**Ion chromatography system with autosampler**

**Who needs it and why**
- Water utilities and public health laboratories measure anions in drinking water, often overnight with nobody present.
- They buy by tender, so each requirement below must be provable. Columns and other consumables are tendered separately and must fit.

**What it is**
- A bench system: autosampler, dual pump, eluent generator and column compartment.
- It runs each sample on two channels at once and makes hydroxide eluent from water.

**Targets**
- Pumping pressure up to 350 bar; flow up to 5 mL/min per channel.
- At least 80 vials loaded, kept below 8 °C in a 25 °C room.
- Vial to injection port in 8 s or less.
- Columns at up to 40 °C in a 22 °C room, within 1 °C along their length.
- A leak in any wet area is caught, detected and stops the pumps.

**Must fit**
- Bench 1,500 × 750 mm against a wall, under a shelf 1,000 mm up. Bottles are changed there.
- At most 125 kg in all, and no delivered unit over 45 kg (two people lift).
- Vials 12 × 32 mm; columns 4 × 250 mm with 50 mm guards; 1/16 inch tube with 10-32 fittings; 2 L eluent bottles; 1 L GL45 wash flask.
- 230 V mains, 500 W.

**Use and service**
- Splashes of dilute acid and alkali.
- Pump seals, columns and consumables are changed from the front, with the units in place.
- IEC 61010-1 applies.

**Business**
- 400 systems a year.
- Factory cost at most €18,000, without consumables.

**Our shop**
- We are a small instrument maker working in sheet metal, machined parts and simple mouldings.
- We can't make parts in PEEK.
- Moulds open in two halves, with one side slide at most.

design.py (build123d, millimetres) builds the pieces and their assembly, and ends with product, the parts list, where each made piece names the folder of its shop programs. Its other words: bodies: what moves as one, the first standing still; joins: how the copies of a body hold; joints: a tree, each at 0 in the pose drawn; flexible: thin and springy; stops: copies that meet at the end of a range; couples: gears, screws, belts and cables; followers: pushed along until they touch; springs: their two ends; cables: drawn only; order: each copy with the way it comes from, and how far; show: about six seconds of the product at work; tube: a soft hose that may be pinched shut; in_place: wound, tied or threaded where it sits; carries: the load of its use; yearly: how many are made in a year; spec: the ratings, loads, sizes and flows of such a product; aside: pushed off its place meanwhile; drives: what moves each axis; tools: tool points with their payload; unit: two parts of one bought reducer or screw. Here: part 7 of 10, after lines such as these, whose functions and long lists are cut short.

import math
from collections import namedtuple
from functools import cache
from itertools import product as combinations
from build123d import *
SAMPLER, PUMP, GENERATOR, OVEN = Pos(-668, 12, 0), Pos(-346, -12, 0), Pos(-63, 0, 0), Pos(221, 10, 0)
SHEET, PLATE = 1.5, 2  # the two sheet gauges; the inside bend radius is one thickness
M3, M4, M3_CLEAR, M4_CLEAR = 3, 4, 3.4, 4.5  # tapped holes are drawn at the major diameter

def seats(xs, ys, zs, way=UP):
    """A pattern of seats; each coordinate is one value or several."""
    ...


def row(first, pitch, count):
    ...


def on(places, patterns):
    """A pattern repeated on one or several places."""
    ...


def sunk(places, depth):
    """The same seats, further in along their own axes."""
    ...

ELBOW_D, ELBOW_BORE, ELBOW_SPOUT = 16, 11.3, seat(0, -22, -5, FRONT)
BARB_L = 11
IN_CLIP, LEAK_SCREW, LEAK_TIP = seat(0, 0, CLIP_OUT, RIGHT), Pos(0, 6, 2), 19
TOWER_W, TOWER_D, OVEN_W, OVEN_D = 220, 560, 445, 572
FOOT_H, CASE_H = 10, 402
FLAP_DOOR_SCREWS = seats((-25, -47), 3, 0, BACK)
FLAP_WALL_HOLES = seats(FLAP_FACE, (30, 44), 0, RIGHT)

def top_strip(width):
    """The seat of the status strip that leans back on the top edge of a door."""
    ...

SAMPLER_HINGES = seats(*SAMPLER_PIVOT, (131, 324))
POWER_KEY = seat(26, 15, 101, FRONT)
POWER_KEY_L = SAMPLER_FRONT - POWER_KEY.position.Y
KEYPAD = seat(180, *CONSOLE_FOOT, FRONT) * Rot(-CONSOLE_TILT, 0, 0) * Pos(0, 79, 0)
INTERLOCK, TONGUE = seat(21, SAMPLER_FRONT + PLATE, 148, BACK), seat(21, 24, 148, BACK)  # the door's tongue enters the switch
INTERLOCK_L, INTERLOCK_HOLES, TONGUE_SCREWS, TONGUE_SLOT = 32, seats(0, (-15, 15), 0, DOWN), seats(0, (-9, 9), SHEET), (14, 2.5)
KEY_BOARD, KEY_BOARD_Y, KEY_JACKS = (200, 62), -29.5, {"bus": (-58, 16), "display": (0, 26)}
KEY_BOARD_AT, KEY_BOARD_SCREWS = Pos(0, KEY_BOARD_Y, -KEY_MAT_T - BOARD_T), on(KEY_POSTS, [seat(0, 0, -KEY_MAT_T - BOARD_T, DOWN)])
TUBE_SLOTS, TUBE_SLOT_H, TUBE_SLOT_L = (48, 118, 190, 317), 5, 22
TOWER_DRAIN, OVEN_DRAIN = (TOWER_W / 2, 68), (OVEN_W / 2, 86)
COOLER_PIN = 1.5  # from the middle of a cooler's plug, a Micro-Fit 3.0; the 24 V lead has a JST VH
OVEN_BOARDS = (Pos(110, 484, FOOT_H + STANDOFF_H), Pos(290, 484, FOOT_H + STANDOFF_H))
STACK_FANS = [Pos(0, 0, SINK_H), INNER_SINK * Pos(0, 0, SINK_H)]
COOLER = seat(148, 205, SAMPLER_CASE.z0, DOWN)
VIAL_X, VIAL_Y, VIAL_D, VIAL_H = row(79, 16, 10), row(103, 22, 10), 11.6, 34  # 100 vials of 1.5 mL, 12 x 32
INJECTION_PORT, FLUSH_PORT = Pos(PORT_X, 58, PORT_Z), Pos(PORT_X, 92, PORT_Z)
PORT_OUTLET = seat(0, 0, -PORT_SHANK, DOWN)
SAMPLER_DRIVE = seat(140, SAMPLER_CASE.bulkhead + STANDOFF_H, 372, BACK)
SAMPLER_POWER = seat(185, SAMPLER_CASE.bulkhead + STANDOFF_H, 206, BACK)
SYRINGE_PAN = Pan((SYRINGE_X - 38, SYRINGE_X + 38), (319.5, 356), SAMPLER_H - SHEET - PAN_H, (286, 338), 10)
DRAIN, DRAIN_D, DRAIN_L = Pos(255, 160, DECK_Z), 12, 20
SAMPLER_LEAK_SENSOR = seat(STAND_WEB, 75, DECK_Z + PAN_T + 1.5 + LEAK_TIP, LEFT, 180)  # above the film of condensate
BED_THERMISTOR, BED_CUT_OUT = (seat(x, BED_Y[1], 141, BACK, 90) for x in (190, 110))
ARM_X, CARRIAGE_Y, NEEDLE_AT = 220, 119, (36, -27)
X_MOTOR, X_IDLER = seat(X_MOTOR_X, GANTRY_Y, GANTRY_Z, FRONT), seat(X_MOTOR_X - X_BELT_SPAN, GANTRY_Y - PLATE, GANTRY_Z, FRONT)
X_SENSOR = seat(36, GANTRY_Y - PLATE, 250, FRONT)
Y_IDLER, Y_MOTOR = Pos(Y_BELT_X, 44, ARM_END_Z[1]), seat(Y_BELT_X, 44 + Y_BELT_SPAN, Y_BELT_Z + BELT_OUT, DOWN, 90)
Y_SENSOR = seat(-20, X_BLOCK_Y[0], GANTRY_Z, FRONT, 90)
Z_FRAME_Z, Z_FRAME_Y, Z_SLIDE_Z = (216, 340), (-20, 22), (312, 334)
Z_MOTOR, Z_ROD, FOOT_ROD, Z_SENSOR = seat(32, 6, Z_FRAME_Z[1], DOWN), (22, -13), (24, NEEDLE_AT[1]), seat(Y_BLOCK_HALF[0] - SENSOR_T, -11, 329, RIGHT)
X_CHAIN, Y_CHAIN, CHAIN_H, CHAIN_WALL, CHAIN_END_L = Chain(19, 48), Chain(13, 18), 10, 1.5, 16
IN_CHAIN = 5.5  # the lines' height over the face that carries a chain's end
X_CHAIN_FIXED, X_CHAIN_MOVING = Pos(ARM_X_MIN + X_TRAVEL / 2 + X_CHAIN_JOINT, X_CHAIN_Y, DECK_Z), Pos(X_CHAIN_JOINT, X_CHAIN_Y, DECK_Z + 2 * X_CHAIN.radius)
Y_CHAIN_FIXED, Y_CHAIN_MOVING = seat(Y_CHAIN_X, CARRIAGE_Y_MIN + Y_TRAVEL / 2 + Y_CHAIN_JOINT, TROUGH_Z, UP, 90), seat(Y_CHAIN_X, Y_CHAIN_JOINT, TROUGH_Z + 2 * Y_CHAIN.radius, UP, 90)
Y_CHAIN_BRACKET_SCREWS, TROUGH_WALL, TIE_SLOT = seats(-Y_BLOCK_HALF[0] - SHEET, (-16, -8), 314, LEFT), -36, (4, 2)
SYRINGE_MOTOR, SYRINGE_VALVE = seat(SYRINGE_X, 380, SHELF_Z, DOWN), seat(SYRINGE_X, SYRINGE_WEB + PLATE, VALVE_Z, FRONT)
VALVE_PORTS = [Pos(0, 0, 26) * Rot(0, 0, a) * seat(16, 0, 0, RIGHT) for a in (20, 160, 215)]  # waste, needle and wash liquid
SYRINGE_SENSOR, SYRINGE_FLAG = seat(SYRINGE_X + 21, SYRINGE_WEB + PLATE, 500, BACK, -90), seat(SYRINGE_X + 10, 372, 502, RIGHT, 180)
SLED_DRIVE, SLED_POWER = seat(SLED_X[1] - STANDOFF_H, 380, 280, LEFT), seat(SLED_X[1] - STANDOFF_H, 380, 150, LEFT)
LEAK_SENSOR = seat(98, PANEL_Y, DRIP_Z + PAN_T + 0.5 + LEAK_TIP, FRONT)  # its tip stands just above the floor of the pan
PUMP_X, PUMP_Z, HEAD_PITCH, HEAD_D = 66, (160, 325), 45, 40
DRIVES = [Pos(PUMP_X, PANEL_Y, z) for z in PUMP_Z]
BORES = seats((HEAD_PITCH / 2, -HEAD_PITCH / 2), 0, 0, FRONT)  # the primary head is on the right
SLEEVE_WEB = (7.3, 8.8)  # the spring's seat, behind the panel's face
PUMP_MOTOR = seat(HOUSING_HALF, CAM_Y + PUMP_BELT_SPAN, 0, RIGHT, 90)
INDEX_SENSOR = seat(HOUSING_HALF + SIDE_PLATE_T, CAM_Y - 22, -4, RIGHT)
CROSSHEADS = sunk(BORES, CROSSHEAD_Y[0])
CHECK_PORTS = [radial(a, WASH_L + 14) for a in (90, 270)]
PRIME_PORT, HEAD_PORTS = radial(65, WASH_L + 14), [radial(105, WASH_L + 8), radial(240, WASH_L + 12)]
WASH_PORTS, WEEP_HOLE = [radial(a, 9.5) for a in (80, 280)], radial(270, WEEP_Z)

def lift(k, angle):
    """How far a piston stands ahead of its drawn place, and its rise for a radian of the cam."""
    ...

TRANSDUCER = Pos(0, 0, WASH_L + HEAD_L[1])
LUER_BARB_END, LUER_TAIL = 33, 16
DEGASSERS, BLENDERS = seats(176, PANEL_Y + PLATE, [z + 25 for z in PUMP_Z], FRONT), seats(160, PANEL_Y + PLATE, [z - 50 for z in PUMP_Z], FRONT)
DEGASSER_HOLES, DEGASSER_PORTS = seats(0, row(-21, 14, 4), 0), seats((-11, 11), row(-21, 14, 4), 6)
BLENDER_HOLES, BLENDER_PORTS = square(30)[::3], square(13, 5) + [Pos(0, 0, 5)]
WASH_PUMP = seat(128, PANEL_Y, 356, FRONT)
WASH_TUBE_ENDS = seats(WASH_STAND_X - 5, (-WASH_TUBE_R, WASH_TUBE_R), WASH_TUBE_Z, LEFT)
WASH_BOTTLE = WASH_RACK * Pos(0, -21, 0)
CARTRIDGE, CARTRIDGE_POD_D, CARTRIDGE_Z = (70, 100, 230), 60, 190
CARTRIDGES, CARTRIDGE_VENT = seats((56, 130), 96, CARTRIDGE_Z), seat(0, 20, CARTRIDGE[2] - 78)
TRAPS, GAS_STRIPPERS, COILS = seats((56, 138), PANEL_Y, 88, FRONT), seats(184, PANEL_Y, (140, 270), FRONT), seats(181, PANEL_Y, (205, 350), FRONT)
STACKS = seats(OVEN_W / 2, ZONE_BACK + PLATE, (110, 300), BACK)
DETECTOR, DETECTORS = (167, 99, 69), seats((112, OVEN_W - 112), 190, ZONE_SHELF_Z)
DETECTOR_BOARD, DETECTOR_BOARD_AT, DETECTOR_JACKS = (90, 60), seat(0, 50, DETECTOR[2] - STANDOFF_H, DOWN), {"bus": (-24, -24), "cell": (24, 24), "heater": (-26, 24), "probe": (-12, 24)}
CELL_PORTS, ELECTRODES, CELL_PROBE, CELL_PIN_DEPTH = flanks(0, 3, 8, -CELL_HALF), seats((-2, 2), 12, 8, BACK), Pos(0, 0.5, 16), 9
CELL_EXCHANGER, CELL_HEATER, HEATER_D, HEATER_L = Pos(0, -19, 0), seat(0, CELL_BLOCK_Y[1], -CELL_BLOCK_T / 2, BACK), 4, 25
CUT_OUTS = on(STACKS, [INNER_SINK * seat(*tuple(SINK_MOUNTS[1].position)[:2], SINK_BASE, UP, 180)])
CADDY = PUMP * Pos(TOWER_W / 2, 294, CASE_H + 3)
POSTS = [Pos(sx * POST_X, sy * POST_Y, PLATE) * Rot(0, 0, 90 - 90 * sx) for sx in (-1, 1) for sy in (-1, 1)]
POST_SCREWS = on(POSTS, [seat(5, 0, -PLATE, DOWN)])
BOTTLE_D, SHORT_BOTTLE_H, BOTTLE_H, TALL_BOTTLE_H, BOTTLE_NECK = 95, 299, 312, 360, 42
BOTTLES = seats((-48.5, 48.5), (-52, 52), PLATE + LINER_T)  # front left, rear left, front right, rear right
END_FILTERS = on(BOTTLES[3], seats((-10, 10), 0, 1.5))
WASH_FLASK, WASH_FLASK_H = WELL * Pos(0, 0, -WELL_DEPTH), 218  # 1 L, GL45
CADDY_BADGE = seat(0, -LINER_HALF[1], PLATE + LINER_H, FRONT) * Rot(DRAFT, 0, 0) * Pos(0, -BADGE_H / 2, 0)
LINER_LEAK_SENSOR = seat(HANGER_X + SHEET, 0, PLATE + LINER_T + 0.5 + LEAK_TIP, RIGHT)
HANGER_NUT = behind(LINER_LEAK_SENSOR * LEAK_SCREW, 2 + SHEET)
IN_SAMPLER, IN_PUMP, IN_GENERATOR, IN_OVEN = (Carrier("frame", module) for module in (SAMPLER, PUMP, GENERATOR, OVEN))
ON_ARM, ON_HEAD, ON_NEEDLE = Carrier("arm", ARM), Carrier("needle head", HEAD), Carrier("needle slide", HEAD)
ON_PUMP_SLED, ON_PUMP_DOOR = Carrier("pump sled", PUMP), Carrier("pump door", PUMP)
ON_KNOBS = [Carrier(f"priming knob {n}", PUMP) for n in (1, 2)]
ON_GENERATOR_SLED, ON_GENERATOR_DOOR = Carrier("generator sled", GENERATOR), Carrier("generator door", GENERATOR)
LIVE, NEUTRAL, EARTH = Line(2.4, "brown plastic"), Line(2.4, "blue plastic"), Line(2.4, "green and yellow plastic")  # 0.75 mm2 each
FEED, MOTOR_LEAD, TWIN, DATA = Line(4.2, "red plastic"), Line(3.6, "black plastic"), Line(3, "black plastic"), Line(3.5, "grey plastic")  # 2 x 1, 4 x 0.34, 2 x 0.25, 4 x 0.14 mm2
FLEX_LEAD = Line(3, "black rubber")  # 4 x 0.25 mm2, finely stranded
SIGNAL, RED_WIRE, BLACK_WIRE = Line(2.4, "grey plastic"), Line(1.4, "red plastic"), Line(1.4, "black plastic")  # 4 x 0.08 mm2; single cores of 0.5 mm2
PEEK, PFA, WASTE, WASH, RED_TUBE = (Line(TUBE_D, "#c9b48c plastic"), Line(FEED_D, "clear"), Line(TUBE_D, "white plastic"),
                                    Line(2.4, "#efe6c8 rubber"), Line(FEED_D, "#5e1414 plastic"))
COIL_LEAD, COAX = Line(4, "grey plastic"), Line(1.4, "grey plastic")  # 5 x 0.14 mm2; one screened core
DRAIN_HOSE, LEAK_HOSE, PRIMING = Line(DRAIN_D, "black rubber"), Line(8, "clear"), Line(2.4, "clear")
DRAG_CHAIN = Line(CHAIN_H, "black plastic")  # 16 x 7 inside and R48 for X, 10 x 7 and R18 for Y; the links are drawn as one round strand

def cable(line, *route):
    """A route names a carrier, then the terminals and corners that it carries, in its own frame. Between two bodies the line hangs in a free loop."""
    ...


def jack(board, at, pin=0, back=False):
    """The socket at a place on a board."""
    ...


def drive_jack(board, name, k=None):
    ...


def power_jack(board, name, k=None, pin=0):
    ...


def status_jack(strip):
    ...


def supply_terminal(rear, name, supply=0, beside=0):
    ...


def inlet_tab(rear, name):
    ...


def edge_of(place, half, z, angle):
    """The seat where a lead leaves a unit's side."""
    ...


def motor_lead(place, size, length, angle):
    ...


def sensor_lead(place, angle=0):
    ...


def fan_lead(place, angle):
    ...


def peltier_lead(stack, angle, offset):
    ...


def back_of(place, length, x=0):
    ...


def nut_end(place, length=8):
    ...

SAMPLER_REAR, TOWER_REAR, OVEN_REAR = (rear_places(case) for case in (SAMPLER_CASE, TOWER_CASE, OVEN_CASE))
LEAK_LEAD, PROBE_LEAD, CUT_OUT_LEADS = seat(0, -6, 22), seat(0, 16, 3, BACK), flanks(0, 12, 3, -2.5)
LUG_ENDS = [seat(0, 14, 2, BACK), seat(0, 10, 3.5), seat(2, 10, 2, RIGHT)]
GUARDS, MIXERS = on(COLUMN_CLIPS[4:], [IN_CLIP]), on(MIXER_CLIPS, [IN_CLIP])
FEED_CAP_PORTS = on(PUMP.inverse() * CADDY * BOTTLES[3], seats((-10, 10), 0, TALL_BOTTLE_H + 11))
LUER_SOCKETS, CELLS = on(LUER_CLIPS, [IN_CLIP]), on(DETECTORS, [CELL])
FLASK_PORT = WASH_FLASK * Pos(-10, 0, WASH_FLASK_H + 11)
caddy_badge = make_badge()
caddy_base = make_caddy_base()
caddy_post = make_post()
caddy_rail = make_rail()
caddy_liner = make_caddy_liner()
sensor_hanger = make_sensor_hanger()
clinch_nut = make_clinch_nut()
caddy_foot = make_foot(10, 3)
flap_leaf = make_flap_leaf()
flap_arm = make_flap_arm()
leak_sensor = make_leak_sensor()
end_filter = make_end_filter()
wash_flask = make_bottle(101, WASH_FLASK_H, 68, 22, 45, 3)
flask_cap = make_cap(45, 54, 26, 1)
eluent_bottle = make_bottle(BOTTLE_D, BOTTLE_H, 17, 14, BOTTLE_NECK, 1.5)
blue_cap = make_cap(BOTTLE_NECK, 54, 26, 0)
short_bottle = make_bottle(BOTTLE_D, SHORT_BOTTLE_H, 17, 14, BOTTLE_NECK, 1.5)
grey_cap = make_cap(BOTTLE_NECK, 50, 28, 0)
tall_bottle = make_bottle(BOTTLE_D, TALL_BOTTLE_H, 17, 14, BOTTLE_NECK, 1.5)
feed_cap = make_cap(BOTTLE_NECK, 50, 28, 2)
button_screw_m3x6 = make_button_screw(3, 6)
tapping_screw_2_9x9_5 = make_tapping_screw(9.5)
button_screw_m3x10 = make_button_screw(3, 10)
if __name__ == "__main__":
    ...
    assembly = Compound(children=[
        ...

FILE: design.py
        *[p * tapping_screw_2_9x9_5 for p in on(SAMPLER, on(TONGUE, TONGUE_SCREWS))],  # Tapping screw 2.9x9.5
        *[p * flap_leaf for p in on(SAMPLER, SAMPLER_HINGES)],  # Flap leaf
        *[p * flap_arm for p in on(SAMPLER, SAMPLER_HINGES)],  # Flap arm
        *[p * tapping_screw_2_9x9_5 for p in on(SAMPLER, on(SAMPLER_HINGES, FLAP_DOOR_SCREWS))],  # Tapping screw 2.9x9.5
        *[p * button_screw_m3x6 for p in on(SAMPLER, sunk(on(SAMPLER_HINGES, FLAP_WALL_HOLES), -PLATE))],  # Button screw M3x6
        SAMPLER * WASH_FLASK * wash_flask,  # Wash flask-1
        SAMPLER * WASH_FLASK * Pos(0, 0, WASH_FLASK_H) * flask_cap,  # Flask cap-1
        # Bottle caddy
        CADDY * caddy_base,  # Caddy base-1
        *[p * caddy_foot for p in on(CADDY, seats((-80, 80), (-85, 85), 0))],  # Caddy foot
        *[p * caddy_post for p in on(CADDY, POSTS)],  # Caddy post
        *[p * button_screw_m3x10 for p in on(CADDY, POST_SCREWS)],  # Button screw M3x10
        *[p * caddy_rail for p in on(CADDY, [Rot(0, 0, 180), Rot(0, 0, 0)])],  # Caddy rail
        CADDY * caddy_liner,  # Caddy liner-1
        CADDY * CADDY_BADGE * caddy_badge,  # Caddy badge-1
        CADDY * sensor_hanger,  # Sensor hanger-1
        *[p * clinch_nut for p in on(CADDY, HANGER_NUT)],  # Clinch nut
        CADDY * LINER_LEAK_SENSOR * leak_sensor,  # Leak sensor-5
        *[p * button_screw_m3x6 for p in on(CADDY, [LINER_LEAK_SENSOR * LEAK_SCREW])],  # Button screw M3x6
        CADDY * BOTTLES[0] * eluent_bottle,  # Eluent bottle-1
        CADDY * BOTTLES[0] * Pos(0, 0, BOTTLE_H) * blue_cap,  # Blue cap-1
        CADDY * BOTTLES[1] * short_bottle,  # Short bottle-1
        CADDY * BOTTLES[1] * Pos(0, 0, SHORT_BOTTLE_H) * blue_cap,  # Blue cap-2
        CADDY * BOTTLES[2] * short_bottle,  # Short bottle-2
        CADDY * BOTTLES[2] * Pos(0, 0, SHORT_BOTTLE_H) * grey_cap,  # Grey cap-1
        CADDY * BOTTLES[3] * tall_bottle,  # Tall bottle-1
        *[p * end_filter for p in on(CADDY, END_FILTERS)],  # End filter
        CADDY * BOTTLES[3] * Pos(0, 0, TALL_BOTTLE_H) * feed_cap,  # Feed cap-1
    ])


# ---------------------------------------------------------------- the product

PITCHES = {2.5: 0.45, M3: 0.5, M4: 0.7}
BELT_RATIO = 360 / (20 * 2)  # degrees of a 20-tooth pulley for one millimetre of belt


def copies(name, first, last):
    return [f"{name}-{k}" for k in range(first, last + 1)]


def joined(parts, to, how):
    return [[part, to, how] for part in parts]


def tapped(places, d, depth, pitch=None):
    return [{"male": False, "d": d, "pitch": pitch or PITCHES[d], "from": p.position, "to": (p * Pos(0, 0, -depth)).position} for p in places]


def stud(d, pitch, z0, z1):
    return [{"male": True, "d": d, "pitch": pitch, "from": [0, 0, z0], "to": [0, 0, z1]}]


def hinge(name, base, body, place, **more):
    return {"name": name, "type": "hinge", "on": base, "moves": body, "at": place.position, "axis": Plane(place).z_dir, **more}


def slide(name, base, body, place, axis, travel, **more):
    return {"name": name, "type": "slide", "on": base, "moves": body, "at": place.position, "axis": axis, "range": travel, **more}


def both_stops(joint, end, *pairs):
    return [{"joint": joint, "at": at, "between": pair} for at in (0, end) for pair in pairs]


def piston_spring(copy, body, drive, k):
    return {"copy": copy, "from": ["pump sled", (PUMP * drive * BORES[k] * Pos(0, 0, -SLEEVE_WEB[1])).position], "to": [body, (PUMP * drive * CROSSHEADS[k]).position]}


def piston_range(k):
    places = [lift(k, angle)[0] for angle in row(0, 5, 72)]
    return [round(min(places) - 0.05, 2), round(max(places) + 0.05, 2)]


def eluent_flow(inlet, outlet):
    return {"of": "water", "bar": 350, "in": (inlet * Pos(0, 0, -3)).position, "out": (outlet * Pos(0, 0, -3)).position, "bore": 0.2}


def to_vial(column, line):
    return {"needle x": VIAL_X[column] - ARM_X - NEEDLE_AT[0], "needle y": VIAL_Y[line] - CARRIAGE_Y - NEEDLE_AT[1]}


def pumping(turns):
    return {"pump 1": 360 * turns, "pump 2": 360 * turns, "seal wash": 120 * turns}


def down_the_wall(y, z, back):
    """Out of a tower's right slot and down to the bench, close round the door's pivot and so inside the circle that its rim sweeps."""
    return (TOWER_W - 12, y, z), (TOWER_W + 6, y, z), (TOWER_W + 6, back, z), (TOWER_W + 6, back, 1)


def up_from_bench(y, x):
    """From the bench, under the neighbour's open door, in by the lowest left slot and up beside the sled or tray."""
    return (-6, y, 1), (-6, y, TUBE_SLOTS[0]), (x, y, TUBE_SLOTS[0]), (x, y, 96)


def priming_line(k):
    knob, z = DRIVES[k] * BORES[1] * PRIME_PORT, PUMP_Z[k]
    return cable(PRIMING, ON_KNOBS[k], nut_end(knob, LUER_BARB_END), nut_end(knob, LUER_BARB_END + 1.6), ON_PUMP_SLED, (72, 112, z + 56), (72, 96, z + 56), (114, 96, z + 56),
                 (114, 96, z - 76), (114, 136, z - 76), back_of(LUER_SOCKETS[k], LUER_TAIL))


def through_x_chain(lane):
    """A line's way from the deck to the arm; lane is its place across the chain."""
    return [X_CHAIN_FIXED * Pos(0, lane, IN_CHAIN), ON_ARM, X_CHAIN_MOVING * Pos(0, lane, IN_CHAIN)]


def through_y_chain(lane, riser, z):
    """A line's way up before the X carriage, forward along the trough's wall at z, and through the chain to the head."""
    x, turn = TROUGH_WALL + 3.3, Y_CHAIN_FIXED * Pos(-CHAIN_END_L - 17, lane, IN_CHAIN)
    return [(x, riser, 208), (x, riser, z), (x, turn.position.Y, z), turn, Y_CHAIN_FIXED * Pos(0, lane, IN_CHAIN), ON_HEAD, Y_CHAIN_MOVING * Pos(0, lane, IN_CHAIN)]


def drag_chain(fixed, moving, base, carrier):
    ends = [[end * Pos(x, 0, CHAIN_H / 2) for x in (0, 2)] for end in (fixed, moving)]
    return cable(DRAG_CHAIN, base, *ends[0], carrier, *ends[1][::-1])


def cell_leads(k):
    """Electrodes, heater and thermistor of a cell; they leave its cover at the top, and pass two grommets to the board."""
    cell, board = CELLS[k], DETECTORS[k] * DETECTOR_BOARD_AT

    def lead(line, start, corners, name, pin=0):
        return cable(line, IN_OVEN, cell * start, *(cell * Pos(corner) for corner in corners), jack(board, DETECTOR_JACKS[name], pin))

    return [lead(COAX, nut_end(ELECTRODES[0], 3), [(-2, 29, 8), (49, 29, 8), (49, 13, 8), (49, 13, -26), (49, 2, -26), (49, 2, -42), (26, 2, -42)], "cell", 2),
            lead(COAX, nut_end(ELECTRODES[1], 3), [(2, 26, 8), (47, 26, 8), (47, 11, 8), (47, 11, -24), (47, -1, -24), (47, -1, -42), (22, -1, -42)], "cell", -2),
            lead(FLEX_LEAD, CELL_HEATER, [(0, 33, -4), (-47, 33, -4), (-47, 12, -4), (-47, 12, -34), (-47, -9, -34), (-26, -9, -42)], "heater"),
            lead(COAX, nut_end(CELL_PROBE, 1), [(0, 3, 19), (0, 27, 19), (-49.6, 27, 19), (-49.6, 12, 19), (-49.6, 12, -24), (-49.6, -14, -24), (-49.6, -14, -42), (-12, -14, -42)], "probe")]


CABLES = [
    # Autosampler: mains and 24 V
    cable(LIVE, IN_SAMPLER, inlet_tab(SAMPLER_REAR, "L"), (260, 420, 154), (124, 420, 154), (124, 420, 114), supply_terminal(SAMPLER_REAR, "L")),
    cable(NEUTRAL, IN_SAMPLER, inlet_tab(SAMPLER_REAR, "N"), (244, 424, 154), (110, 424, 154), (110, 424, 114), supply_terminal(SAMPLER_REAR, "N")),
    cable(EARTH, IN_SAMPLER, inlet_tab(SAMPLER_REAR, "PE"), (252, 424, 132), (252, 424, 226), (252, 456, 226), (224, 456, 226), SAMPLER_REAR.lug * LUG_ENDS[0]),
    cable(EARTH, IN_SAMPLER, SAMPLER_REAR.lug * LUG_ENDS[1], (224, 442, 202), (224, 442, 160), (224, 426, 160), (96, 426, 160), (96, 426, 114),
          supply_terminal(SAMPLER_REAR, "PE")),
    cable(FEED, IN_SAMPLER, supply_terminal(SAMPLER_REAR, "24 V"), (62, 418, 114), (140, 418, 114), (140, 446, 114), (140, 446, 174),
          power_jack(SAMPLER_POWER, "supply")),
    cable(FEED, IN_SAMPLER, supply_terminal(SAMPLER_REAR, "24 V", beside=20), (41, 416, 113.5), (29, 394, 128), (27, 366, 134),
          nut_end(INTERLOCK * Pos(6, 14), INTERLOCK_L)),
    cable(FEED, IN_SAMPLER, nut_end(INTERLOCK * Pos(6, 5), INTERLOCK_L), (27, 416, 143), (27, 416, 334), (48, 440, 334), (76, 440, 330),
          drive_jack(SAMPLER_DRIVE, "supply")),
    # Autosampler: motors and their sensors
    cable(MOTOR_LEAD, IN_SAMPLER, drive_jack(SAMPLER_DRIVE, "motor", 0), (96, 450, 330), (96, 450, 354), (96, 426, 354), (222, 426, 354), (222, 426, 276),
          motor_lead(X_MOTOR, 17, 34, 180)),
    drag_chain(X_CHAIN_FIXED, X_CHAIN_MOVING, IN_SAMPLER, ON_ARM),
    drag_chain(Y_CHAIN_FIXED, Y_CHAIN_MOVING, ON_ARM, ON_HEAD),
    cable(FLEX_LEAD, IN_SAMPLER, drive_jack(SAMPLER_DRIVE, "motor", 1), (122, 454, 330), (158, 454, 330), (158, 454, 100), (158, 389, 100), (110, 389, 97),
          (110, 368.3, 93.5), *through_x_chain(6.3), (-24, 368.3, 189.5), (-24, 374, 212), (30, 374, 212), (30, 374, 374), (30, 352, 374),
          motor_lead(Y_MOTOR, 17, 34, 270)),
    cable(FLEX_LEAD, IN_SAMPLER, drive_jack(SAMPLER_DRIVE, "motor", 2), (148, 434, 330), (168, 434, 330), (168, 434, 98), (168, 393, 98), (101, 393, 97),
          (101, 355.7, 93.5), *through_x_chain(-6.3), (-32.7, 355.7, 189.5), *through_y_chain(3, 340, 315.5), (-25, -35, 331.5), (-25, -35, 365), (32, -35, 365),
          motor_lead(Z_MOTOR, 11, 32, 90)),
    cable(MOTOR_LEAD, IN_SAMPLER, drive_jack(SAMPLER_DRIVE, "motor", 3), (174, 438, 330), (174, 438, 408), (256, 438, 408), (256, 388, 408), (224.5, 388, 408),
          (224.5, 388, 558), (224.5, 416, 558), (256, 416, 558), motor_lead(SYRINGE_MOTOR, 17, 34, 270)),
    cable(FLEX_LEAD, IN_SAMPLER, drive_jack(SAMPLER_DRIVE, "motor", 4), (200, 430, 330), (180, 430, 330), (180, 430, 412), (261, 430, 412), (261, 383.5, 412),
          (224.5, 383.5, 412), (224.5, 383.5, 598), (226, 410, 598), (256, 410, 598), back_of(SYRINGE_VALVE, 45)),
    cable(SIGNAL, IN_SAMPLER, drive_jack(SAMPLER_DRIVE, "home", 0), (96, 432, 416), (96, 432, 388), (40, 432, 388), (40, 394, 388), (56, 394, 388), (56, 394, 216),
          (36, 394, 216), edge_of(X_SENSOR, 4, 3, 270)),
    cable(SIGNAL, IN_SAMPLER, drive_jack(SAMPLER_DRIVE, "home", 1), (122, 450, 416), (162, 450, 416), (162, 450, 98), (162, 383, 98), (107, 383, 95), (107, 365, 93.5),
          *through_x_chain(3), (-20, 365, 189.5), (-20, 349, 206), sensor_lead(Y_SENSOR, 180)),
    cable(SIGNAL, IN_SAMPLER, drive_jack(SAMPLER_DRIVE, "home", 2), (148, 438, 416), (164, 438, 416), (164, 438, 110), (164, 382, 110), (104, 382, 110),
          (104, 359, 93.5), *through_x_chain(-3), (-32.7, 359, 189.5), *through_y_chain(-0.2, 344, 312), (-21.8, -33, 331.5), (-21.8, -33, 348), (10, -33, 348),
          (10, -33, 330), sensor_lead(Z_SENSOR, 180)),
    cable(SIGNAL, IN_SAMPLER, drive_jack(SAMPLER_DRIVE, "home", 3), (174, 442, 416), (271, 442, 416), (271, 375, 416), (224.5, 375, 416), (224.5, 375, 462),
          (224.5, 356, 462), (224.5, 356, 437.5), (277, 356, 437.5), sensor_lead(SYRINGE_SENSOR, 180)),
    cable(SIGNAL, IN_SAMPLER, drive_jack(SAMPLER_DRIVE, "home", 4), (200, 434, 416), (266, 434, 416), (266, 379, 416), (224.5, 379, 416), (224.5, 379, 470),
          (229, 379, 500), (229, 379, 586), (229, 413, 586), (244, 413, 586), back_of(SYRINGE_VALVE * Pos(-12, -12), 45)),
    # Autosampler: cooler, fans, keys and bus
    cable(RED_WIRE, IN_SAMPLER, peltier_lead(COOLER, 270, 4), (152, 234, 89), (152, 244, 92), (152, 262, 92), (152, 262, 52), (152, 420, 52), (152, 420, 106),
          (164, 420, 106), (164, 386, 106), (98, 386, 106), (98, 386, 152), (98, 330, 152), BED_CUT_OUT * CUT_OUT_LEADS[0]),
    cable(BLACK_WIRE, IN_SAMPLER, peltier_lead(COOLER, 270, -4), (144, 234, 89), (144, 244, 92), (144, 262, 92), (144, 262, 52), (144, 422, 52), (144, 422, 150),
          (164, 422, 150), (164, 434, 150), (152, 434, 150), (152, 434, 174), power_jack(SAMPLER_POWER, "cooler", 0, -COOLER_PIN)),
    cable(RED_WIRE, IN_SAMPLER, BED_CUT_OUT * CUT_OUT_LEADS[1], (98, 330, 130), (44, 330, 130), (44, 404, 130), (156, 404, 130), (156, 438, 130), (156, 438, 174),
          power_jack(SAMPLER_POWER, "cooler", 0, COOLER_PIN)),
    cable(TWIN, IN_SAMPLER, power_jack(SAMPLER_POWER, "load", 0), (182, 446, 172), (240, 446, 172), fan_lead(SAMPLER_REAR.fan, 270)),
    cable(TWIN, IN_SAMPLER, power_jack(SAMPLER_POWER, "load", 1), (192, 440, 172), (192, 440, 148), (192, 420, 148), (148, 420, 148), (148, 420, 48),
          fan_lead(COOLER * STACK_FANS[0], 270)),
    cable(TWIN, IN_SAMPLER, power_jack(SAMPLER_POWER, "sensor", 0), (140, 444, 242), (162, 444, 242), (162, 444, 102), (162, 386, 102), (50, 386, 102), (50, 60, 102),
          (26, 60, 102), back_of(POWER_KEY, POWER_KEY_L + 8)),
    cable(SIGNAL, IN_SAMPLER, power_jack(SAMPLER_POWER, "sensor", 1), (150, 438, 242), (150, 438, 110), (176, 438, 110), (176, 386, 110),
          (176, 386, 142), (132, 386, 142), (132, 330, 142), BED_THERMISTOR * PROBE_LEAD),
    cable(SIGNAL, IN_SAMPLER, power_jack(SAMPLER_POWER, "sensor", 2), (160, 438, 241), (160, 438, 258), (160, 421, 258), (45, 421, 258),
          (45, 421, 140), (45, 404, 122), (45, 386, 122), (45, 370, 106), (45, 56, 106), (235, 56, 106), (235, 75, 104.5),
          SAMPLER_LEAK_SENSOR * LEAK_LEAD),
    cable(DATA, IN_SAMPLER, power_jack(SAMPLER_POWER, "usb"), (240, 442, 214), (240, 442, 190), (284, 442, 190), (284, 442, 216), (284, 418, 216), (260, 418, 216),
          back_of(SAMPLER_REAR.usb, 22)),
    cable(DATA, IN_SAMPLER, power_jack(SAMPLER_POWER, "bus", 0), (182, 454, 242), (182, 454, 416), (78, 454, 416), drive_jack(SAMPLER_DRIVE, "bus")),
    cable(DATA, IN_SAMPLER, power_jack(SAMPLER_POWER, "bus", 1), (194, 440, 242), (194, 440, 296), (194, 404, 296), (250, 404, 296), (250, 404, 418), (250, 182, 418),
          (122, 182, 418), (122, 45, 417), jack(KEYPAD * KEY_BOARD_AT, KEY_JACKS["bus"], back=True)),
    cable(SIGNAL, IN_SAMPLER, jack(KEYPAD * KEY_BOARD_AT, KEY_JACKS["display"], back=True), KEYPAD * Pos(0, -3.5, -17), KEYPAD * Pos(40, 9, -17),
          KEYPAD * Pos(40, 9, -9)),
    # Autosampler: wash liquid, buffer tube to the needle, waste
    cable(RED_TUBE, IN_SAMPLER, FLASK_PORT * Pos(0, 0, -220), FLASK_PORT * Pos(0, 0, 24), (152, 290, 630), (152, 300, 556), (178, 316, 574), (200, 326, 578),
          nut_end(SYRINGE_VALVE * VALVE_PORTS[2], 22), nut_end(SYRINGE_VALVE * VALVE_PORTS[2], 9)),
    cable(RED_TUBE, IN_SAMPLER, nut_end(SYRINGE_VALVE * VALVE_PORTS[0], 9), nut_end(SYRINGE_VALVE * VALVE_PORTS[0], 24), (290, 312, 584),
          (262, 314, 536), (284, 314, 492), (284, 314, 108), (256, 161, 108), (256, 161, 84)),
    cable(PEEK, IN_SAMPLER, nut_end(SYRINGE_VALVE * VALVE_PORTS[1], 9), nut_end(SYRINGE_VALVE * VALVE_PORTS[1], 17), (226, 314, 596), (232, 314, 470), (232, 314, 400),
          (232, 394, 400), (114, 394, 400), (114, 394, 116), (112, 376, 116), (112, 362, 93.5), *through_x_chain(0), (-32.7, 362, 189.5),
          *through_y_chain(-3, 347.5, 309), (-19, -31, 331.5), (-19, -31, 342.5), (-19, -17, 342.5), (56, -17, 342.5), (56, -17, 296), (56, -31, 296), (56, -31, 304),
          ON_NEEDLE, Pos(*NEEDLE_AT, Z_SLIDE_Z[1] + 14), Pos(*NEEDLE_AT, Z_SLIDE_Z[1] + 3)),
    cable(WASTE, IN_SAMPLER, nut_end(FLUSH_PORT * PORT_OUTLET, 9), (256, 92, 104), (256, 120, 104), (254, 158.4, 104), (254, 158.4, 84)),
    cable(DRAIN_HOSE, IN_SAMPLER, back_of(DRAIN, DRAIN_L), (255, 160, 40), (255, 98, 7), (244, 62, 7), (216, 1, 7)),
    cable(DRAIN_HOSE, IN_SAMPLER, (*SYRINGE_PAN.drain, SYRINGE_PAN.z - SYRINGE_PAN.spigot), (*SYRINGE_PAN.drain, 150), (256, 326, 100)),
    # Pump: mains, and the loops that hang down to the sled
    cable(LIVE, IN_PUMP, inlet_tab(TOWER_REAR, "L"), (180, 520, 78), (124, 520, 78), (124, 520, 50), supply_terminal(TOWER_REAR, "L")),
    cable(NEUTRAL, IN_PUMP, inlet_tab(TOWER_REAR, "N"), (164, 524, 78), (110, 524, 78), (110, 524, 50), supply_terminal(TOWER_REAR, "N")),
    cable(EARTH, IN_PUMP, inlet_tab(TOWER_REAR, "PE"), (172, 524, 56), (172, 524, 140), (144, 524, 140), (144, 556, 140), TOWER_REAR.lug * LUG_ENDS[0]),
    cable(EARTH, IN_PUMP, TOWER_REAR.lug * LUG_ENDS[1], (144, 526, 126), (96, 526, 126), (96, 526, 50), supply_terminal(TOWER_REAR, "PE")),
    cable(FEED, IN_PUMP, supply_terminal(TOWER_REAR, "24 V"), (61, 512, 50), (90, 512, 50), (90, 512, 396), (90, 342, 396), (144, 342, 396), (144, 342, 368),
          ON_PUMP_SLED, (144, 396, 250), (144, 396, 118), (144, 336, 118), power_jack(SLED_POWER, "supply")),
    cable(FEED, IN_PUMP, supply_terminal(TOWER_REAR, "24 V", beside=20), (41, 506, 50), (96, 506, 50), (96, 506, 396), (150, 506, 396), (150, 342, 396), (150, 342, 368),
          ON_PUMP_SLED, (150, 396, 250), (150, 396, 210), (150, 316, 210), (150, 316, 238), drive_jack(SLED_DRIVE, "supply")),
    cable(DATA, IN_PUMP, back_of(TOWER_REAR.usb, 22), (180, 518, 140), (138, 518, 140), (138, 518, 382), (138, 342, 382), (138, 342, 368), ON_PUMP_SLED, (138, 396, 250),
          (138, 396, 158), (138, 436, 158), power_jack(SLED_POWER, "usb")),
    cable(TWIN, IN_PUMP, fan_lead(TOWER_REAR.fan, 180), (108, 546, 332), (108, 546, 380), (132, 546, 380), (132, 342, 380), (132, 342, 368), ON_PUMP_SLED,
          (132, 396, 250), (132, 396, 116), (152, 396, 116), (152, 376, 116), power_jack(SLED_POWER, "load", 0)),
    cable(DATA, ON_PUMP_DOOR, status_jack(top_strip(TOWER_W)), (148, 44, 394), (148, 58, 394), (166, 58, 394), IN_PUMP, (212, 72, 396), (212, 342, 396), (156, 342, 396),
          (156, 342, 368), ON_PUMP_SLED, (156, 396, 250), (156, 396, 210), (156, 354, 210), (156, 354, 186), (156, 378, 186), power_jack(SLED_POWER, "bus", 0)),
    cable(SIGNAL, ON_PUMP_SLED, power_jack(SLED_POWER, "sensor", 0), (154, 336, 186), (154, 336, 170), (154, 156, 170), (122, 156, 170), (122, 156, 64), (122, 118, 64),
          (98, 118, 64), LEAK_SENSOR * LEAK_LEAD),
    # Pump: the leak sensor in the bottle liner; its lead comes down the left wall and enters the wet bay by the third slot
    cable(SIGNAL, IN_PUMP, PUMP.inverse() * CADDY * LINER_LEAK_SENSOR * LEAK_LEAD, (48, 294, 422.5), (48, 294, 595), (-15, 294, 595), (-15, 294, TUBE_SLOTS[2]),
          (-6, 200, TUBE_SLOTS[2]), (-6, 37, TUBE_SLOTS[2]), (24, 37, TUBE_SLOTS[2]), ON_PUMP_SLED, (16, 92, 202), (16, 330, 202), (170, 330, 202), (170, 366, 202),
          (170, 366, 186), power_jack(SLED_POWER, "sensor", 3)),
    # Pump: motors, sensors and valves
    cable(DATA, ON_PUMP_SLED, power_jack(SLED_POWER, "bus", 1), (162, 388, 186), (162, 388, 324), (162, 318, 324), drive_jack(SLED_DRIVE, "bus")),
    cable(TWIN, ON_PUMP_SLED, power_jack(SLED_POWER, "load", 3), (148, 406, 116), (148, 406, 206), (148, 214, 206), (148, 214, 356), (128, 214, 356),
          back_of(WASH_PUMP, 48)),
    cable(MOTOR_LEAD, ON_PUMP_SLED, drive_jack(SLED_DRIVE, "motor", 0), (62, 336, 238), (62, 360, 238), (62, 360, 160), motor_lead(DRIVES[0] * PUMP_MOTOR, 23, 56, 270)),
    cable(SIGNAL, ON_PUMP_SLED, drive_jack(SLED_DRIVE, "home", 0), (168, 336, 324), (168, 336, 290), (116, 336, 290), (116, 192, 290), (116, 192, 156),
          sensor_lead(DRIVES[0] * INDEX_SENSOR, 180)),
    cable(FLEX_LEAD, ON_PUMP_SLED, power_jack(SLED_POWER, "sensor", 1), (158, 346, 186), (158, 346, 138), (16, 346, 138), (16, 78, 138), (16, 78, 160), (44, 78, 160),
          nut_end(DRIVES[0] * BORES[1] * TRANSDUCER, 14)),
    cable(TWIN, ON_PUMP_SLED, power_jack(SLED_POWER, "load", 1), (152, 386, 116), (152, 386, 186), (152, 288, 186), (176, 288, 186), back_of(DEGASSERS[0], 120)),
    cable(COIL_LEAD, ON_PUMP_SLED, power_jack(SLED_POWER, "valve", 0), (160, 348, 117), (160, 320, 110), back_of(BLENDERS[0], 42)),
    cable(MOTOR_LEAD, ON_PUMP_SLED, drive_jack(SLED_DRIVE, "motor", 1), (62, 362, 238), (62, 362, 326), motor_lead(DRIVES[1] * PUMP_MOTOR, 23, 56, 270)),
    cable(SIGNAL, ON_PUMP_SLED, drive_jack(SLED_DRIVE, "home", 1), (168, 362, 324), (168, 362, 296), (116, 362, 296), (116, 192, 296), (116, 192, 322),
          sensor_lead(DRIVES[1] * INDEX_SENSOR, 180)),
    cable(FLEX_LEAD, ON_PUMP_SLED, power_jack(SLED_POWER, "sensor", 2), (160, 356, 186), (160, 356, 240), (16, 356, 240), (16, 78, 240), (16, 78, 326), (44, 78, 326),
          nut_end(DRIVES[1] * BORES[1] * TRANSDUCER, 14)),
    cable(TWIN, ON_PUMP_SLED, power_jack(SLED_POWER, "load", 2), (150, 396, 116), (150, 396, 210), (176, 396, 210), (176, 396, 350), back_of(DEGASSERS[1], 120)),
    cable(COIL_LEAD, ON_PUMP_SLED, power_jack(SLED_POWER, "valve", 1), (164, 363, 117), (164, 363, 160), (164, 310, 160), (164, 310, 275),
          (160, 280, 275), back_of(BLENDERS[1], 42)),
    # Pump 1: bottle, degasser, proportioning valve, heads and mixer. The bottle lines come down the left wall and enter the wet bay by its top slot
    cable(PFA, IN_PUMP, FEED_CAP_PORTS[0] * Pos(0, 0, 12 - TALL_BOTTLE_H), nut_end(FEED_CAP_PORTS[0], 14), (148, 404, 794), (148, 420, 406),
          (-6, 420, 406), (-6, 420, 317), (-6, 47, 317), (24, 47, 317), ON_PUMP_SLED, (70, 70, 250), (110, 86, 236), (187, 86, 236), (187, 86, 164),
          nut_end(DEGASSERS[0] * DEGASSER_PORTS[4])),
    cable(WASTE, ON_PUMP_SLED, nut_end(DEGASSERS[0] * DEGASSER_PORTS[0]), (166, 130, 164), (154, 130, 164), (154, 130, 116), nut_end(BLENDERS[0] * BLENDER_PORTS[1])),
    cable(WASTE, ON_PUMP_SLED, nut_end(DEGASSERS[0] * DEGASSER_PORTS[1]), (166, 130, 178), (166, 130, 116), nut_end(BLENDERS[0] * BLENDER_PORTS[3])),
    cable(WASTE, ON_PUMP_SLED, nut_end(DEGASSERS[0] * DEGASSER_PORTS[2]), (166, 128, 192), (154, 128, 192), (154, 128, 104), nut_end(BLENDERS[0] * BLENDER_PORTS[0])),
    cable(WASTE, ON_PUMP_SLED, nut_end(DEGASSERS[0] * DEGASSER_PORTS[3]), (166, 128, 206), (166, 128, 104), nut_end(BLENDERS[0] * BLENDER_PORTS[2])),
    cable(WASTE, ON_PUMP_SLED, nut_end(BLENDERS[0] * BLENDER_PORTS[4]), (160, 122, 110), (88, 122, 110), nut_end(DRIVES[0] * BORES[0] * CHECK_PORTS[1], 20)),
    cable(PEEK, ON_PUMP_SLED, nut_end(DRIVES[0] * BORES[0] * CHECK_PORTS[0], 20), (88, 122, 208), (88, 110, 208), (36, 110, 208), (36, 128, 208), (35, 128, 192),
          nut_end(DRIVES[0] * BORES[1] * HEAD_PORTS[0], 9)),
    cable(PEEK, ON_PUMP_SLED, nut_end(DRIVES[0] * BORES[1] * HEAD_PORTS[1], 9), (27, 124, 131), (28, 124, 96), (28, 136, 96), back_of(MIXERS[0], 36)),
    # Pump 2: bottle, degasser, proportioning valve, heads and mixer
    cable(PFA, IN_PUMP, FEED_CAP_PORTS[1] * Pos(0, 0, 12 - TALL_BOTTLE_H), nut_end(FEED_CAP_PORTS[1], 14), (168, 404, 794), (168, 426, 406),
          (-10, 426, 406), (-10, 426, 317), (-10, 42, 317), (24, 42, 317), ON_PUMP_SLED, (70, 64, 262), (110, 86, 244), (187, 100, 244),
          (187, 100, 329), nut_end(DEGASSERS[1] * DEGASSER_PORTS[4])),
    cable(WASTE, ON_PUMP_SLED, nut_end(DEGASSERS[1] * DEGASSER_PORTS[0]), (166, 130, 330), (154, 130, 330), (154, 130, 282), nut_end(BLENDERS[1] * BLENDER_PORTS[1])),
    cable(WASTE, ON_PUMP_SLED, nut_end(DEGASSERS[1] * DEGASSER_PORTS[1]), (166, 130, 344), (166, 130, 282), nut_end(BLENDERS[1] * BLENDER_PORTS[3])),
    cable(WASTE, ON_PUMP_SLED, nut_end(DEGASSERS[1] * DEGASSER_PORTS[2]), (166, 128, 358), (166, 128, 268), (154, 128, 268), nut_end(BLENDERS[1] * BLENDER_PORTS[0])),
    cable(WASTE, ON_PUMP_SLED, nut_end(DEGASSERS[1] * DEGASSER_PORTS[3]), (166, 122, 372), (166, 122, 268), nut_end(BLENDERS[1] * BLENDER_PORTS[2])),

    cable(WASTE, ON_PUMP_SLED, nut_end(BLENDERS[1] * BLENDER_PORTS[4]), (160, 122, 276), (88, 122, 276), nut_end(DRIVES[1] * BORES[0] * CHECK_PORTS[1], 20)),
    cable(PEEK, ON_PUMP_SLED, nut_end(DRIVES[1] * BORES[0] * CHECK_PORTS[0], 20), (88, 122, 374), (88, 140, 374), (36, 140, 374), (36, 128, 374), (35, 128, 357),
          nut_end(DRIVES[1] * BORES[1] * HEAD_PORTS[0], 9)),
    cable(PEEK, ON_PUMP_SLED, nut_end(DRIVES[1] * BORES[1] * HEAD_PORTS[1], 9), (27, 124, 296), (28, 124, 262), (28, 136, 262), back_of(MIXERS[1], 36)),
    # Pump: the priming lines, and the hoses from the three drains
    priming_line(0), priming_line(1),
    *[cable(LEAK_HOSE, module, Pos(*drain, FOOT_H) * ELBOW_SPOUT, (drain[0], 30, FOOT_H - 5)) for module, drain in ((IN_PUMP, TOWER_DRAIN), (IN_GENERATOR, TOWER_DRAIN), (IN_OVEN, OVEN_DRAIN))],
    # Pump: the seal wash runs from its bottle through all four wash housings and back
    cable(WASH, ON_PUMP_SLED, WASH_BOTTLE * Pos(-5, 0, 6), (126, 129, 222), (126, 130, 330), (126, 114, 330), (126, 114, 346), (98, 114, 346), (98, 140, 346),
          WASH_PUMP * WASH_TUBE_ENDS[0]),
    cable(WASH, ON_PUMP_SLED, WASH_PUMP * WASH_TUBE_ENDS[1], (50, 140, 366), (50, 124, 366), (50, 124, 382), (50, 144, 382), (50, 143, 359),
          nut_end(DRIVES[1] * BORES[1] * WASH_PORTS[0], BARB_L)),
    cable(WASH, ON_PUMP_SLED, nut_end(DRIVES[1] * BORES[1] * WASH_PORTS[1], BARB_L), (50, 143, 291), (50, 144, 282), (96, 144, 282), (95, 143, 291),
          nut_end(DRIVES[1] * BORES[0] * WASH_PORTS[1], BARB_L)),
    cable(WASH, ON_PUMP_SLED, nut_end(DRIVES[1] * BORES[0] * WASH_PORTS[0], BARB_L), (95, 143, 359), (96, 144, 384), (18, 144, 384), (18, 144, 240), (50, 144, 240),
          (50, 143, 194), nut_end(DRIVES[0] * BORES[1] * WASH_PORTS[0], BARB_L)),
    cable(WASH, ON_PUMP_SLED, nut_end(DRIVES[0] * BORES[1] * WASH_PORTS[1], BARB_L), (50, 143, 126), (50, 144, 116), (96, 144, 116), (95, 143, 126),
          nut_end(DRIVES[0] * BORES[0] * WASH_PORTS[1], BARB_L)),
    cable(WASH, ON_PUMP_SLED, nut_end(DRIVES[0] * BORES[0] * WASH_PORTS[0], BARB_L), (95, 143, 194), (96, 144, 232), (96, 114, 232), (136, 114, 232), (136, 130, 232),
          (136, 129, 222), WASH_BOTTLE * Pos(5, 0, 50)),
    # Generator: mains, and the loops that hang down to the sled
    cable(LIVE, IN_GENERATOR, inlet_tab(TOWER_REAR, "L"), (181, 520, 78), (123, 520, 78), (123, 520, 50), supply_terminal(TOWER_REAR, "L")),
    cable(NEUTRAL, IN_GENERATOR, inlet_tab(TOWER_REAR, "N"), (165, 524, 78), (109, 524, 78), (109, 524, 50), supply_terminal(TOWER_REAR, "N")),
    cable(EARTH, IN_GENERATOR, inlet_tab(TOWER_REAR, "PE"), (173, 524, 56), (173, 524, 140), (145, 524, 140), (145, 556, 140), TOWER_REAR.lug * LUG_ENDS[0]),
    cable(EARTH, IN_GENERATOR, TOWER_REAR.lug * LUG_ENDS[1], (145, 526, 126), (95, 526, 126), (95, 526, 50), supply_terminal(TOWER_REAR, "PE")),
    cable(FEED, IN_GENERATOR, supply_terminal(TOWER_REAR, "24 V"), (61, 512, 50), (89, 512, 50), (89, 512, 396), (89, 342, 396), (145, 342, 396), (144, 342, 368),
          ON_GENERATOR_SLED, (144, 396, 250), (145, 396, 118), (145, 336, 118), power_jack(SLED_POWER, "supply")),
    cable(DATA, IN_GENERATOR, back_of(TOWER_REAR.usb, 22), (181, 518, 140), (139, 518, 140), (139, 518, 382), (139, 342, 382), (138, 342, 368), ON_GENERATOR_SLED,
          (138, 396, 250), (139, 396, 158), (139, 436, 158), power_jack(SLED_POWER, "usb")),
    cable(TWIN, IN_GENERATOR, fan_lead(TOWER_REAR.fan, 180), (107, 546, 332), (107, 546, 380), (133, 546, 380), (133, 342, 380), (132, 342, 368), ON_GENERATOR_SLED,
          (132, 396, 250), (133, 396, 116), (155, 396, 116), (155, 376, 116), power_jack(SLED_POWER, "load", 0)),
    cable(DATA, ON_GENERATOR_DOOR, status_jack(top_strip(TOWER_W)), (148, 44, 394), (148, 58, 394), (166, 58, 394), IN_GENERATOR, (212, 72, 396), (213, 342, 396),
          (157, 342, 396), (156, 342, 368), ON_GENERATOR_SLED, (156, 396, 250), (157, 396, 230), (157, 354, 230), (157, 354, 186), (157, 378, 186),
          power_jack(SLED_POWER, "bus", 0)),
    cable(SIGNAL, ON_GENERATOR_SLED, power_jack(SLED_POWER, "sensor", 0), (135, 336, 186), (135, 336, 142), (135, 134, 142), (99, 134, 142), (99, 118, 142),
          (99, 118, 64), LEAK_SENSOR * LEAK_LEAD),
    # Generator: electrolysis currents
    cable(TWIN, ON_GENERATOR_SLED, power_jack(SLED_POWER, "load", 1), (163, 386, 116), (163, 386, 142), (127, 386, 142), (127, 144, 142), (127, 144, 166),
          (57, 144, 166), (57, 144, 146), edge_of(CARTRIDGES[0], CARTRIDGE_POD_D / 2, -44, 90)),
    cable(TWIN, ON_GENERATOR_SLED, power_jack(SLED_POWER, "load", 3), (123, 406, 116), (123, 406, 138), (123, 142, 138), (123, 142, 110), (97, 142, 110), (97, 142, 88),
          (97, 122, 88), edge_of(TRAPS[0], 29, 28, 0)),
    cable(TWIN, ON_GENERATOR_SLED, power_jack(SLED_POWER, "load", 2), (157, 396, 116), (157, 396, 136), (157, 376, 136), (131, 376, 136), (131, 126, 136),
          (131, 126, 116), (131, 146, 116), (131, 146, 146), edge_of(CARTRIDGES[1], CARTRIDGE_POD_D / 2, -44, 90)),
    cable(TWIN, ON_GENERATOR_SLED, power_jack(SLED_POWER, "load", 4), (127, 416, 116), (127, 416, 136), (127, 122, 136), (97, 122, 136), (97, 122, 88),
          edge_of(TRAPS[1], 29, 28, 180)),
    # Generator: the cartridges vent their gas through the top slot of the wet bay, and along the bench to the rear
    cable(WASTE, ON_GENERATOR_SLED, nut_end(CARTRIDGES[0] * CARTRIDGE_VENT), (56, 116, 364), (56, 66, 364), (160, 66, 364),
          IN_GENERATOR, *down_the_wall(48, TUBE_SLOTS[3], 84), (226, 600, 1)),
    cable(WASTE, ON_GENERATOR_SLED, nut_end(CARTRIDGES[1] * CARTRIDGE_VENT), (130, 116, 364), (130, 72, 364), (160, 72, 364),
          IN_GENERATOR, *down_the_wall(51, TUBE_SLOTS[3], 80), (229, 100, 1), (229, 600, 1)),
    # Compartment: mains and 24 V
    cable(LIVE, IN_OVEN, inlet_tab(OVEN_REAR, "L"), (405, 528, 78), (123, 528, 78), (123, 528, 50), supply_terminal(OVEN_REAR, "L")),
    cable(NEUTRAL, IN_OVEN, inlet_tab(OVEN_REAR, "N"), (389, 532, 78), (109, 532, 78), (109, 532, 50), supply_terminal(OVEN_REAR, "N")),
    cable(EARTH, IN_OVEN, inlet_tab(OVEN_REAR, "PE"), (397, 536, 56), (369, 536, 56), (369, 536, 140), (369, 568, 140), OVEN_REAR.lug * LUG_ENDS[0]),
    cable(EARTH, IN_OVEN, OVEN_REAR.lug * LUG_ENDS[1], (369, 538, 126), (95, 538, 126), (95, 538, 50), supply_terminal(OVEN_REAR, "PE")),
    cable(LIVE, IN_OVEN, supply_terminal(OVEN_REAR, "L", beside=6), (117, 512, 50), (259, 512, 50), supply_terminal(OVEN_REAR, "L", 1)),
    cable(NEUTRAL, IN_OVEN, supply_terminal(OVEN_REAR, "N", beside=6), (103, 538, 50), (103, 538, 66), (245, 538, 66), (245, 538, 50),
          supply_terminal(OVEN_REAR, "N", 1)),
    cable(EARTH, IN_OVEN, OVEN_REAR.lug * LUG_ENDS[2], (381, 568, 126), (381, 568, 72), (381, 532, 72), (231, 532, 72), (231, 532, 50),
          supply_terminal(OVEN_REAR, "PE", 1)),
    cable(FEED, IN_OVEN, supply_terminal(OVEN_REAR, "24 V"), (61, 526, 50), (19, 526, 50), (19, 526, 78), (47, 526, 78), drive_jack(OVEN_BOARDS[0], "supply")),
    cable(FEED, IN_OVEN, supply_terminal(OVEN_REAR, "24 V", 1), (197, 518, 50), (197, 518, 78), (245, 518, 78), power_jack(OVEN_BOARDS[1], "supply")),
    # Compartment: both zones
    cable(RED_WIRE, IN_OVEN, peltier_lead(STACKS[0], 0, 16), (293, 377, 94), (293, 357, 94), (293, 357, 63), CUT_OUTS[0] * CUT_OUT_LEADS[0]),
    cable(BLACK_WIRE, IN_OVEN, peltier_lead(STACKS[0], 0, -16), (293, 377, 126), (293, 358, 126), (313, 358, 130), (313, 506, 130), (257, 506, 130),
          (257, 506, 46), (257, 518, 46), power_jack(OVEN_BOARDS[1], "cooler", 0, -COOLER_PIN)),
